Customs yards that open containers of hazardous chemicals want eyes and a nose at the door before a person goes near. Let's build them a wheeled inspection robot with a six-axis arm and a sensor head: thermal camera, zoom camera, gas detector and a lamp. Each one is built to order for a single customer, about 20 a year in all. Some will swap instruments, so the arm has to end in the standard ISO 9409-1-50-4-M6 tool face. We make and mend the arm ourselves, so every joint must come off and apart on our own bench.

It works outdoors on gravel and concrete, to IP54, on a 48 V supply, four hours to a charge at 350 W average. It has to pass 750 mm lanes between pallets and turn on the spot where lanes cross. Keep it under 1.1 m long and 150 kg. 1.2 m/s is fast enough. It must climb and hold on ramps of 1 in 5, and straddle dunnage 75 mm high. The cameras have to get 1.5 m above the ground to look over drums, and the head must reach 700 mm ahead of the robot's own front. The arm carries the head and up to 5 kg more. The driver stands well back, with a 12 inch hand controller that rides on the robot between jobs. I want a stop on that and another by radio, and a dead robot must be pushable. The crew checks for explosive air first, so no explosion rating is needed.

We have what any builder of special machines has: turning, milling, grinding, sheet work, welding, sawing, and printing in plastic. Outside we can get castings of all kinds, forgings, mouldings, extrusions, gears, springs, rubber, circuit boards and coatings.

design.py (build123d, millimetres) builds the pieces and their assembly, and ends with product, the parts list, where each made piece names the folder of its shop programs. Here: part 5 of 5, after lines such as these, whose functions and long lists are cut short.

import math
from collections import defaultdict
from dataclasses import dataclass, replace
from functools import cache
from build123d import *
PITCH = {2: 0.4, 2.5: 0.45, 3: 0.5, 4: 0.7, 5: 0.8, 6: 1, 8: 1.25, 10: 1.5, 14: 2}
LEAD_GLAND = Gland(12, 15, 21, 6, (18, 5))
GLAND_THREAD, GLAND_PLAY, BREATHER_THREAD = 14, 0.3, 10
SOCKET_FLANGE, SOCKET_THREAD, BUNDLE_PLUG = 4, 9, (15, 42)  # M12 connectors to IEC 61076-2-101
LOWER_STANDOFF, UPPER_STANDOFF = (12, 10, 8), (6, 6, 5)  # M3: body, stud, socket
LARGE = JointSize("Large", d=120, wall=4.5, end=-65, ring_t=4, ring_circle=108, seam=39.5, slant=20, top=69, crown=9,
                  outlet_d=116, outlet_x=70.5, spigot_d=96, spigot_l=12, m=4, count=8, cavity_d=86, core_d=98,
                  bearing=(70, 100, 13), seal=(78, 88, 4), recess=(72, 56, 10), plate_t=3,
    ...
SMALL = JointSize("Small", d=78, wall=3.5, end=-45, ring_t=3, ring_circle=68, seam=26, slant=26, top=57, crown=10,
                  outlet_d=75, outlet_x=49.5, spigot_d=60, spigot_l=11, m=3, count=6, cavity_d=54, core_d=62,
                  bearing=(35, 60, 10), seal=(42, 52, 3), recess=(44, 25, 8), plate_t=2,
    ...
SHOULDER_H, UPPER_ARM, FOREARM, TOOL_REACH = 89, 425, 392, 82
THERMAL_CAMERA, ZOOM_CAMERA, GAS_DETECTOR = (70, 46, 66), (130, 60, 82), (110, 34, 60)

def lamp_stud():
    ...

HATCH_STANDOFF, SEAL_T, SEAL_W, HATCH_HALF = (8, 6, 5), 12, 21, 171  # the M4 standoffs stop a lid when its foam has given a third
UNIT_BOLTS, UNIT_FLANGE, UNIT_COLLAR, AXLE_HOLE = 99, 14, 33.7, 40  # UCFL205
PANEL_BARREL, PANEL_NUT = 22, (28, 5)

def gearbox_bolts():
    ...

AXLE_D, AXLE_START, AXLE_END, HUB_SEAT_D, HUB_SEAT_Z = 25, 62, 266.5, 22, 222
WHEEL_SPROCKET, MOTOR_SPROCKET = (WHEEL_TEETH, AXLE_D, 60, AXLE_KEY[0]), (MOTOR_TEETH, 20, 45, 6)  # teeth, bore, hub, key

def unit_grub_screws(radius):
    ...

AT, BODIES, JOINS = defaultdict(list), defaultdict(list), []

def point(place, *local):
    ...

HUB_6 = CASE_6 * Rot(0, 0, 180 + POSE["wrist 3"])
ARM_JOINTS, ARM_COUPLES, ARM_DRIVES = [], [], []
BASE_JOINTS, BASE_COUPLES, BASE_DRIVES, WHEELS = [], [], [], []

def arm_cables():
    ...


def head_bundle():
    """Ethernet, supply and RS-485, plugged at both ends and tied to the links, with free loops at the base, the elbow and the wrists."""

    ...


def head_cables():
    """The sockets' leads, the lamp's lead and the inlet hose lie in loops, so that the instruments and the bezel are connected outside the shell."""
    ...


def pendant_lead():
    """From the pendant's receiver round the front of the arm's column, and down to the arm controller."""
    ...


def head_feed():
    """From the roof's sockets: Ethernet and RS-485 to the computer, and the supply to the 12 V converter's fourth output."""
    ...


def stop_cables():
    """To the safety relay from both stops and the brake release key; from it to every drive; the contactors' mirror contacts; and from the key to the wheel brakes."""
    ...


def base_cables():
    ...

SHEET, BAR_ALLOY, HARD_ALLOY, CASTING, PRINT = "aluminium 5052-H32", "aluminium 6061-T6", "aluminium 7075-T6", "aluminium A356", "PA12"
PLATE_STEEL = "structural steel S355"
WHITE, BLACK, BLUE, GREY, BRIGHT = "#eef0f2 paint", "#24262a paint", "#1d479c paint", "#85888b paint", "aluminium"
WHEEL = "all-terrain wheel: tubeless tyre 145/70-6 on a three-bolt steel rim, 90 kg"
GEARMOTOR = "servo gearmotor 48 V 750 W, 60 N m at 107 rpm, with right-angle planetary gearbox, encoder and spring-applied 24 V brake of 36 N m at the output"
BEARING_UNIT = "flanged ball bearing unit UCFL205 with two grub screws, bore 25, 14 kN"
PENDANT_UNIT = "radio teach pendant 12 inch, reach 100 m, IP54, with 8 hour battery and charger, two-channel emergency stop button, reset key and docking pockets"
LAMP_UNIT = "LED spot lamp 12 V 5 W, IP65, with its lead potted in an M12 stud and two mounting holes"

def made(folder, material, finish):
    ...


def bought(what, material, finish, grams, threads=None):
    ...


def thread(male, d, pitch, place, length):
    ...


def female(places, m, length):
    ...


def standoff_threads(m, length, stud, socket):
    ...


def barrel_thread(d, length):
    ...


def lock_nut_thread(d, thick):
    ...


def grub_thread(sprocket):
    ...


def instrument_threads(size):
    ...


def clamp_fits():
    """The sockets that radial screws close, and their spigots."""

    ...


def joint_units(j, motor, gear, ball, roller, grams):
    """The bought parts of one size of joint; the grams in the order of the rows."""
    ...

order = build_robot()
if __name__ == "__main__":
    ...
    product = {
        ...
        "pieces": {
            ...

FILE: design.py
            "Bearing nut plate": made("bearing_nut_plate", PLATE_STEEL, "zinc steel"),
            "Power board": made("power_board", "FR4", "green"),
            "Base housing": made("base_housing", CASTING, GREY),
            "Upper arm housing": made("upper_arm_housing", CASTING, GREY),
            "Wrist housing": made("wrist_housing", CASTING, GREY),
            "Elbow": made("elbow", CASTING, GREY),
            "Arm foot": made("arm_foot", BAR_ALLOY, BRIGHT),
            "Upper arm flange": made("upper_arm_flange", BAR_ALLOY, BRIGHT),
            "Upper arm tube": made("upper_arm_tube", BAR_ALLOY, BRIGHT),
            "Forearm plug": made("forearm_plug", BAR_ALLOY, BRIGHT),
            "Forearm tube": made("forearm_tube", BAR_ALLOY, BRIGHT),
            "Tool flange": made("tool_flange", BAR_ALLOY, BRIGHT),
            "Large cap": made("large_cap", PRINT, BLUE),
            "Large cap gasket": made("large_cap_gasket", "foam", "black foam"),
            "Large clamp ring": made("large_clamp_ring", BAR_ALLOY, BRIGHT),
            "Large output hub": made("large_output_hub", HARD_ALLOY, BRIGHT),
            "Large clamp plate": made("large_clamp_plate", "stainless steel 304", "stainless steel"),
            "Large cable tube": made("large_cable_tube", "stainless steel 304", "stainless steel"),
            "Large motor shaft": made("large_motor_shaft", "alloy steel 42CrMo4", "bright steel"),
            "Large motor shield": made("large_motor_shield", BAR_ALLOY, BRIGHT),
            "Large brake star wheel": made("large_brake_star_wheel", "stainless steel 304", "stainless steel"),
            "Large friction washer": made("large_friction_washer", "phosphor bronze", "bronze"),
            "Large drive board": made("large_drive_board", "FR4", "green"),
            "Small cap": made("small_cap", PRINT, BLUE),
            "Small cap gasket": made("small_cap_gasket", "foam", "black foam"),
            "Small clamp ring": made("small_clamp_ring", BAR_ALLOY, BRIGHT),
            "Small output hub": made("small_output_hub", HARD_ALLOY, BRIGHT),
            "Small clamp plate": made("small_clamp_plate", "stainless steel 304", "stainless steel"),
            "Small cable tube": made("small_cable_tube", "stainless steel 304", "stainless steel"),
            "Small motor shaft": made("small_motor_shaft", "alloy steel 42CrMo4", "bright steel"),
            "Small motor shield": made("small_motor_shield", BAR_ALLOY, BRIGHT),
            "Small brake star wheel": made("small_brake_star_wheel", "stainless steel 304", "stainless steel"),
            "Small friction washer": made("small_friction_washer", "phosphor bronze", "bronze"),
            "Small drive board": made("small_drive_board", "FR4", "green"),
            "Head shell": made("head_shell", PRINT, BLUE),
            "Head bezel": made("head_bezel", PRINT, BLUE),
            "Head carrier": made("head_carrier", SHEET, BRIGHT),
            "Bezel seal": made("bezel_seal", "foam", "black foam"),
            "Brake solenoid": bought("pin brake solenoid 48 V 2 W, spring-applied, stroke 3.5", "steel", "zinc steel", 11),
            "Motor encoder reader": bought("incremental magnetic encoder reader 3.3 V, for the board", "plastic", "black plastic", 1),
            "Absolute encoder reader": bought("absolute magnetic encoder reader 3.3 V, 17 bit, for the board", "plastic", "black plastic", 1),
            "Lower standoff": bought("hexagon standoff M3 x 12, male 10, female 8", "stainless steel", "stainless steel", 2.5, standoff_threads(3, *LOWER_STANDOFF)),
            "Upper standoff": bought("hexagon standoff M3 x 6, male 6, female 5", "stainless steel", "stainless steel", 1.2, standoff_threads(3, *UPPER_STANDOFF)),
            "Hatch standoff": bought("hexagon standoff M4 x 8, male 6, female 5", "stainless steel", "stainless steel", 2.6, standoff_threads(4, *HATCH_STANDOFF)),
            "Tyre": bought(WHEEL, "rubber NR", "black rubber", 2400),
            "Rim": bought(WHEEL, "steel", "black paint", 1500),
            "Wheel gearmotor": bought(GEARMOTOR, "aluminium and steel", "black paint", 6400, female([Pos(u, v, 0) for u, v in gearbox_bolts()], 8, 16)),
            "Wheel gearmotor shaft": bought(GEARMOTOR, "alloy steel", "bright steel", 180),
            "Axle bearing unit": bought(BEARING_UNIT, "cast iron", "green paint", 535),
            "Axle bearing inner ring": bought(BEARING_UNIT, "bearing steel 100Cr6", "bright steel", 86, female(unit_grub_screws(UNIT_COLLAR / 2), 6, (UNIT_COLLAR - AXLE_D) / 2)),
            "Axle bearing grub screw": bought(BEARING_UNIT, "steel", "blackened steel", 1, [thread(True, 6, PITCH[6], Pos(), 6)]),
            "Wheel sprocket": bought("sprocket 08B-1, 20 teeth, bore 25, keyway 8, 25 long", "steel C45, hardened teeth", "blackened steel", 550, grub_thread(WHEEL_SPROCKET)),
            "Motor sprocket": bought("sprocket 08B-1, 15 teeth, bore 20, keyway 6, 25 long", "steel C45, hardened teeth", "blackened steel", 300, grub_thread(MOTOR_SPROCKET)),
            "Motor chain": bought("roller chain 08B-1, simplex, 52 pitches", "steel", "grey steel", 460),
            "Axle chain": bought("roller chain 08B-1, simplex, 108 pitches", "steel", "grey steel", 960),
            "Axle key": bought("parallel key DIN 6885 A 8 x 7 x 70", "steel C45", "bright steel", 30),
            "Hub key": bought("parallel key DIN 6885 A 6 x 6 x 36", "steel C45", "bright steel", 10),
            "Battery": bought("lithium iron phosphate battery 51.2 V 35 Ah, 60 A, with BMS protection, thermistors and two folding handles", "cells in a steel case", "dark grey paint", 16900),
            "Wheel driver": bought("servo driver 48 V, 20 A, 50 A peak, CAN, with quick stop, safe torque off, brake output and braking resistor", "aluminium", "black paint", 650),
            "24 V converter": bought("DC converter 48 V to 24 V, 150 W", "aluminium", "aluminium", 400),
            "12 V converter": bought("DC converter 48 V to 12 V, 120 W, four outputs fused at 4 A", "aluminium", "aluminium", 400),
            "Arm controller": bought("six-axis arm controller 24 V 30 W, with 48 V 10 A output, safe stop input and braking resistor", "aluminium", "grey paint", 2600),
            "Computer": bought("fanless computer 12 V 35 W, CAN, RS-485 and four Ethernet ports", "aluminium", "black paint", 1100),
            "Contactor": bought("DC contactor 100 A, coil 24 V with suppressor, mirror contact", "plastic", "black plastic", 260),
            "Safety relay": bought("configurable safety relay 24 V: three two-channel inputs, monitored reset, contactor feedback, instant and timed outputs of 2 A", "plastic", "yellow plastic", 250),
            "Main fuse": bought("fuse 63 A 80 V in its holder", "plastic", "black plastic", 90),
            "Charging fuse": bought("fuse 20 A 80 V in its holder", "plastic", "black plastic", 80),
            "Board fuse": bought("fuse 10 A 80 V in its holder", "plastic", "black plastic", 80),
            "Radio router": bought("outdoor radio router 12 V 6 W, IP67", "plastic", "white plastic", 220),
            "Radio stop receiver": bought("two-channel radio emergency stop receiver 24 V 2 W, IP67, sold with its hand transmitter", "plastic", "yellow plastic", 110),
            "Pendant receiver": bought("fail-safe radio receiver 24 V 2 W, IP67, for the teach pendant, with a two-channel stop output that opens when the link is lost", "plastic", "black plastic", 110),
            "Filter fan": bought("filter fan 24 V 5 W with gasket, 25 m3/h through both mats, IP55, cut-out 92 x 92", "ABS", "grey plastic", 200),
            "Outlet filter": bought("outlet filter with gasket, IP55, cut-out 92 x 92", "ABS", "grey plastic", 70),
            "Drive camera": bought("wide-angle camera 12 V 2 W, Ethernet, IP67, with a gasket round its leads", "aluminium", "black paint", 60),
            "Upper arm cable strap": bought("hook-and-loop cable strap 15 wide", "nylon webbing", "white cloth", 4),
            "Forearm cable strap": bought("hook-and-loop cable strap 15 wide", "nylon webbing", "white cloth", 3),
            "Battery isolator": bought("battery isolator switch 100 A, IP65, M22", "plastic", "red plastic", 90, barrel_thread(PANEL_BARREL, 36)),
            "Charging socket": bought("charging socket 58 V 15 A with cap, IP65, M22", "plastic", "black plastic", 45, barrel_thread(PANEL_BARREL, 36)),
            "Brake release switch": bought("key switch with spring return, 24 V 6 A, two positively opening and two closing contacts, IP65, M22", "plastic", "black plastic", 50, barrel_thread(PANEL_BARREL, 36)),
            "Panel nut": bought("panel nut M22 x 1.5", "brass", "nickel", 9, lock_nut_thread(PANEL_BARREL, PANEL_NUT[1])),
            "Teach pendant": bought(PENDANT_UNIT, "aluminium", "#a9c9da paint", 1700),
            "Pendant screen": bought(PENDANT_UNIT, "glass", "#3f88b0 plastic", 150),
            "Stop collar": bought(PENDANT_UNIT, "plastic", "yellow plastic", 20),
            "Emergency stop button": bought(PENDANT_UNIT, "plastic", "red plastic", 30),
            "Thermal camera": bought("thermal camera 640 x 512, 12 V 3 W, Ethernet", "aluminium", "black paint", 330, instrument_threads(THERMAL_CAMERA)),
            "Zoom camera": bought("zoom camera 30x, 12 V 6 W, Ethernet", "aluminium", "black paint", 480, instrument_threads(ZOOM_CAMERA)),
            "Gas detector": bought("multi-gas detector with pump, 12 V 3 W, RS-485", "aluminium", "black paint", 320, instrument_threads(GAS_DETECTOR)),
            "Head relay module": bought("RS-485 relay module 12 V 0.5 W, one 2 A contact, with supply and bus terminals", "plastic", "grey plastic", 25),
            "Head Ethernet switch": bought("three-port Ethernet switch 12 V 1 W", "plastic", "black plastic", 25),
            "Thermal window": bought("germanium window 58 x 2, coated", "germanium", "#15181c glass", 28),
            "Camera window": bought("glass window 56 x 78 x 2, tinted", "glass", "#20261f glass", 22),
            "Head lamp": bought(LAMP_UNIT, "aluminium", "black paint", 130, [thread(True, LEAD_GLAND.d, 1.5, lamp_stud(), BREATHER_THREAD)]),
            "Head lamp lens": bought(LAMP_UNIT, "glass", "chrome", 15),
            "Bundle socket": bought("M12 panel socket with leads, coded for its plug, 4 A, IP67", "brass", "nickel", 15,
                                    barrel_thread(LEAD_GLAND.d, BREATHER_THREAD) + [thread(True, LEAD_GLAND.d, 1, Pos(0, 0, SOCKET_FLANGE + SOCKET_THREAD), SOCKET_THREAD)]),
            "Bundle plug": bought("M12 plug, moulded on its cable and coded for it, IP67", "PA6 and brass", "black plastic", 14,
                                  [thread(False, LEAD_GLAND.d, 1, Pos(0, 0, SOCKET_THREAD), SOCKET_THREAD)]),
            "Bundle grommet": bought("sleeve grommet for a hole of 28", "rubber NBR", "black rubber", 1.5),
            "Gas filter": bought("gas port M12 x 1.5 with a water-repellent PTFE membrane and a nipple for a hose of 4", "PA6", "black plastic", 3, barrel_thread(LEAD_GLAND.d, BREATHER_THREAD)),
            "Lead gland": bought("cable gland M12 x 1.5, long thread, cable 3.5 to 7, IP68", "PA6", "black plastic", 4, barrel_thread(LEAD_GLAND.d, GLAND_THREAD)),
            "Breather": bought("membrane vent M12 x 1.5, IP67", "PA6", "black plastic", 3, barrel_thread(LEAD_GLAND.d, BREATHER_THREAD)),
            "Lock nut M12": bought("gland lock nut M12 x 1.5", "PA6", "black plastic", 1, lock_nut_thread(LEAD_GLAND.d, LEAD_GLAND.nut[1])),
            "Circular spline screw M4x18": {"bought": "ISO4762 M4x18"},
            "Circular spline screw M3x12": {"bought": "ISO4762 M3x12"},
            "Flexspline screw M5x16": {"bought": "ISO4762 M5x16"},
            "Flexspline screw M3x12": {"bought": "ISO4762 M3x12"},
            "Brake screw M2.5x6": {"bought": "ISO4762 M2.5x6"},
            "Cap screw M3x6": {"bought": "ISO4762 M3x6", "finish": "stainless steel"},
            "Cap screw M6x10": {"bought": "ISO4762 M6x10", "finish": "stainless steel"},
            "Cap screw M6x20": {"bought": "ISO4762 M6x20", "finish": "stainless steel"},
            "Cap screw M8x20": {"bought": "ISO4762 M8x20", "finish": "stainless steel"},
            "Axle screw M8x25": {"bought": "ISO4762 M8x25", "finish": "stainless steel"},
            "Wheel bolt M10x20": {"bought": "ISO4762 M10x20", "finish": "stainless steel"},
            "Ring screw M4x12": {"bought": "ISO10642 M4x12", "finish": "stainless steel"},
            "Ring screw M3x10": {"bought": "ISO10642 M3x10", "finish": "stainless steel"},
            "Plate screw M2.5x8": {"bought": "ISO10642 M2.5x8"},
            "Socket screw M5x20": {"bought": "ISO10642 M5x20", "finish": "zinc flake coated steel"},  # class 10.9, at 6.8 N m
            "Socket screw M4x16": {"bought": "ISO10642 M4x16", "finish": "zinc flake coated steel"},  # class 10.9, at 3.4 N m
            "Panel screw M4x8": {"bought": "ISO10642 M4x8", "finish": "blackened stainless steel"},
            "Sunk deck screw M4x12": {"bought": "ISO10642 M4x12", "finish": "blackened stainless steel"},
            "Tray screw M4x12": {"bought": "ISO10642 M4x12", "finish": "stainless steel"},
            "Button screw M4x6": {"bought": "ISO7380 M4x6", "finish": "stainless steel"},
            "Button screw M4x8": {"bought": "ISO7380 M4x8", "finish": "stainless steel"},
            "Button screw M4x10": {"bought": "ISO7380 M4x10", "finish": "stainless steel"},
            "Button screw M4x12": {"bought": "ISO7380 M4x12", "finish": "stainless steel"},
            "Deck screw M4x12": {"bought": "ISO7380 M4x12", "finish": "stainless steel"},
            "Tapping screw 3.5x13": {"bought": "TAPPING 3.5x13", "finish": "stainless steel"},
            "Tapping screw 3.5x25": {"bought": "TAPPING 3.5x25", "finish": "stainless steel"},
            "Bearing bolt M14x30": {"bought": "ISO4017 M14x30"},
            "Gearbox bolt M8x20": {"bought": "ISO4017 M8x20"},
            "Jack screw M8x35": {"bought": "ISO4762 M8x35"},
            "Washer M8": {"bought": "ISO7089 M8", "finish": "stainless steel"},
            "Washer M10": {"bought": "ISO7089 M10", "finish": "stainless steel"},
            "Washer M14": {"bought": "ISO7089 M14"},
            "Flange seal": {"bought": "ORING 75x3"},
            "Large spigot seal": {"bought": "ORING 93x1.5"},
            "Small spigot seal": {"bought": "ORING 57x1.5"},
            "Foot seal": {"bought": "ORING 62x2"},
            "Lamp seal": {"bought": "ORING 14x2"},
            "Set screw M6x10": {"bought": "ISO4026 M6x10"},
            "Set screw M2x4": {"bought": "ISO4026 M2x4"},
            "Dowel 2.5x6": {"bought": "ISO2338 2.5x6", "finish": "stainless steel"},
            "Dowel 3x14": {"bought": "ISO2338 3x14", "finish": "stainless steel"},
            "Dowel 4x6": {"bought": "ISO2338 4x6", "finish": "stainless steel"},
            "Dowel 4x10": {"bought": "ISO2338 4x10", "finish": "stainless steel"},
            "Dowel 5x20": {"bought": "ISO2338 5x20", "finish": "stainless steel"},
            "Dowel 6x10": {"bought": "ISO2338 6x10"},
            "Dowel 8x16": {"bought": "ISO2338 8x16"},
            **joint_units(LARGE, "frameless torque motor 70 x 18, bore 40, 48 V, 1.25 N m, 3000 rpm",
                          "strain wave reducer, cup component set 25, 100 to 1, 67 N m, input bore 26, four dowel holes", "ball bearing 6806-2RS, 30 x 42 x 7, 2.9 kN",
                          "crossed roller bearing 70 x 100 x 13, 27.7 kN", (161, 110, 112, 130, 70, 190, 14, 12, 190, 160, 8, 1, 8, 15, 0.1, 1.7, 2, 10)),
            **joint_units(SMALL, "frameless torque motor 50 x 8, bore 26, 48 V, 0.25 N m, 3000 rpm",
                          "strain wave reducer, cup component set 14, 100 to 1, 7.8 N m, input bore 15, three dowel holes", "ball bearing 6803-2RS, 17 x 26 x 5, 2.2 kN",
                          "crossed roller bearing 35 x 60 x 10, 9.5 kN", (40, 32, 34, 28, 18, 42, 4, 4, 70, 60, 3, 0.4, 5, 9, 0.1, 0.4, 0.7, 2)),
        },
        # A link's spigot is pushed home with its fit free of grease, and its socket's screws are tightened crosswise in three rounds.
        "tolerances": clamp_fits(),
        "bodies": dict(BODIES),
        # Besides these joins, screws in metal are set with medium thread lock, which also seals the tapped holes of tub and spigots; the flexsplines' are of class 12.9.
        # The outer bearing units and the joints' clamp rings are bedded in sealant that doesn't set
        "joins": JOINS,
        # The ranges are the controller's. The bare arm turns 360 each way; with the outside bundle each joint has half of that, and the three wrists one turn together.
        "joints": BASE_JOINTS + ARM_JOINTS,
        "couples": BASE_COUPLES + ARM_COUPLES,
        "drives": BASE_DRIVES + ARM_DRIVES,
        "rolls": {"along": [1, 0, 0], "wheels": WHEELS, "driven_by": "right front wheel"},
        "tools": [{"on": "Tool flange-1", "at": point(HUB_6, 0, 0, -TOOL_REACH), "payload_kg": 5}],
        # Rails and their loads
        #   51.2 V, 60 A: battery > main fuse 63 A > isolator > two contactors in series, 10 mm2 > right and left wheel driver and arm controller, 6 mm2.
        #     Each wheel driver feeds its motor and brake by the black cable and reads its encoder by the grey one; CAN joins it to the computer.
        #   58 V, 15 A: charging socket > charging fuse 20 A > main fuse > battery, so that it charges with the isolator off.
        #   48 V, 10 A, from the arm controller: red, black and a bus pair run from board to board through the hollow joints. Each drive board
        #     feeds its motor's three phases and its brake, and carries both encoder readers. The elbow's board feeds the wrists through a fuse of 3.15 A.
        #   51.2 V, ahead of the contactors: board fuse 10 A > power board > a fuse for each converter.
        #   24 V, 6 A: converter > arm controller and the pendant's receiver, fan, safety relay > contactor coils, radio stop receiver and brake release key.
        #     With a flat battery or a blown main fuse, a source at the charging socket feeds it.
        #   12 V, 10 A: converter > computer, router, drive camera, and by the roof's socket and the outside bundle the head's relay module > both cameras,
        #     Ethernet switch, gas detector, and through its contact the lamp. The head's Ethernet and RS-485 run from their roof sockets to the computer.
        #   Stop: the pendant's button or a lost link to it (by way of its receiver and the arm controller) or the radio stop trips the safety relay. By the yellow cables it has all drives ramp down;
        #     after 0.6 s it takes their torque off, all eight brakes fall in, and both contactors open. Their mirror contacts must close before it resets.
        #   Brake release, to push the robot: the key at the rear is hold-to-run. Its opening contacts trip the safety relay; its closing contacts lift the wheel
        #     brakes from an output of that relay, which is on only while both contactors are open, neither stop is pressed and the pendant's link holds. Driving needs a reset afterward.
        #   Reset: the first contactor and the power board's relay close, and charge the drives through a PTC of 56 ohm; the second closes 1 s later.
        # A cable of several cores is drawn as one, and of the plugs only those on the boards and the units' sockets
        "cables": base_cables() + head_feed() + stop_cables() + pendant_lead() + arm_cables() + head_bundle() + head_cables(),
        "order": order,
        "show": [{"move": {"right drive": 180, "left drive": 180}, "seconds": 1.5},
                 {"move": {"shoulder": 35, "elbow": 10, "wrist 1": -45}, "seconds": 1},
                 {"move": {"base": 45, "wrist 2": -35, "wrist 3": 25}, "seconds": 1},
                 {"move": {"base": -45, "wrist 2": 35, "wrist 3": -25}, "seconds": 1.2},
                 {"move": {"base": 5, "shoulder": -76, "elbow": 85, "wrist 1": -19, "wrist 2": 0, "wrist 3": 0}, "seconds": 1.5}],
        "spec": {"grams": 138000, "volts": 48, "watts": 350, "run_hours": 4, "ip": 54, "use": "outdoor"},
    }
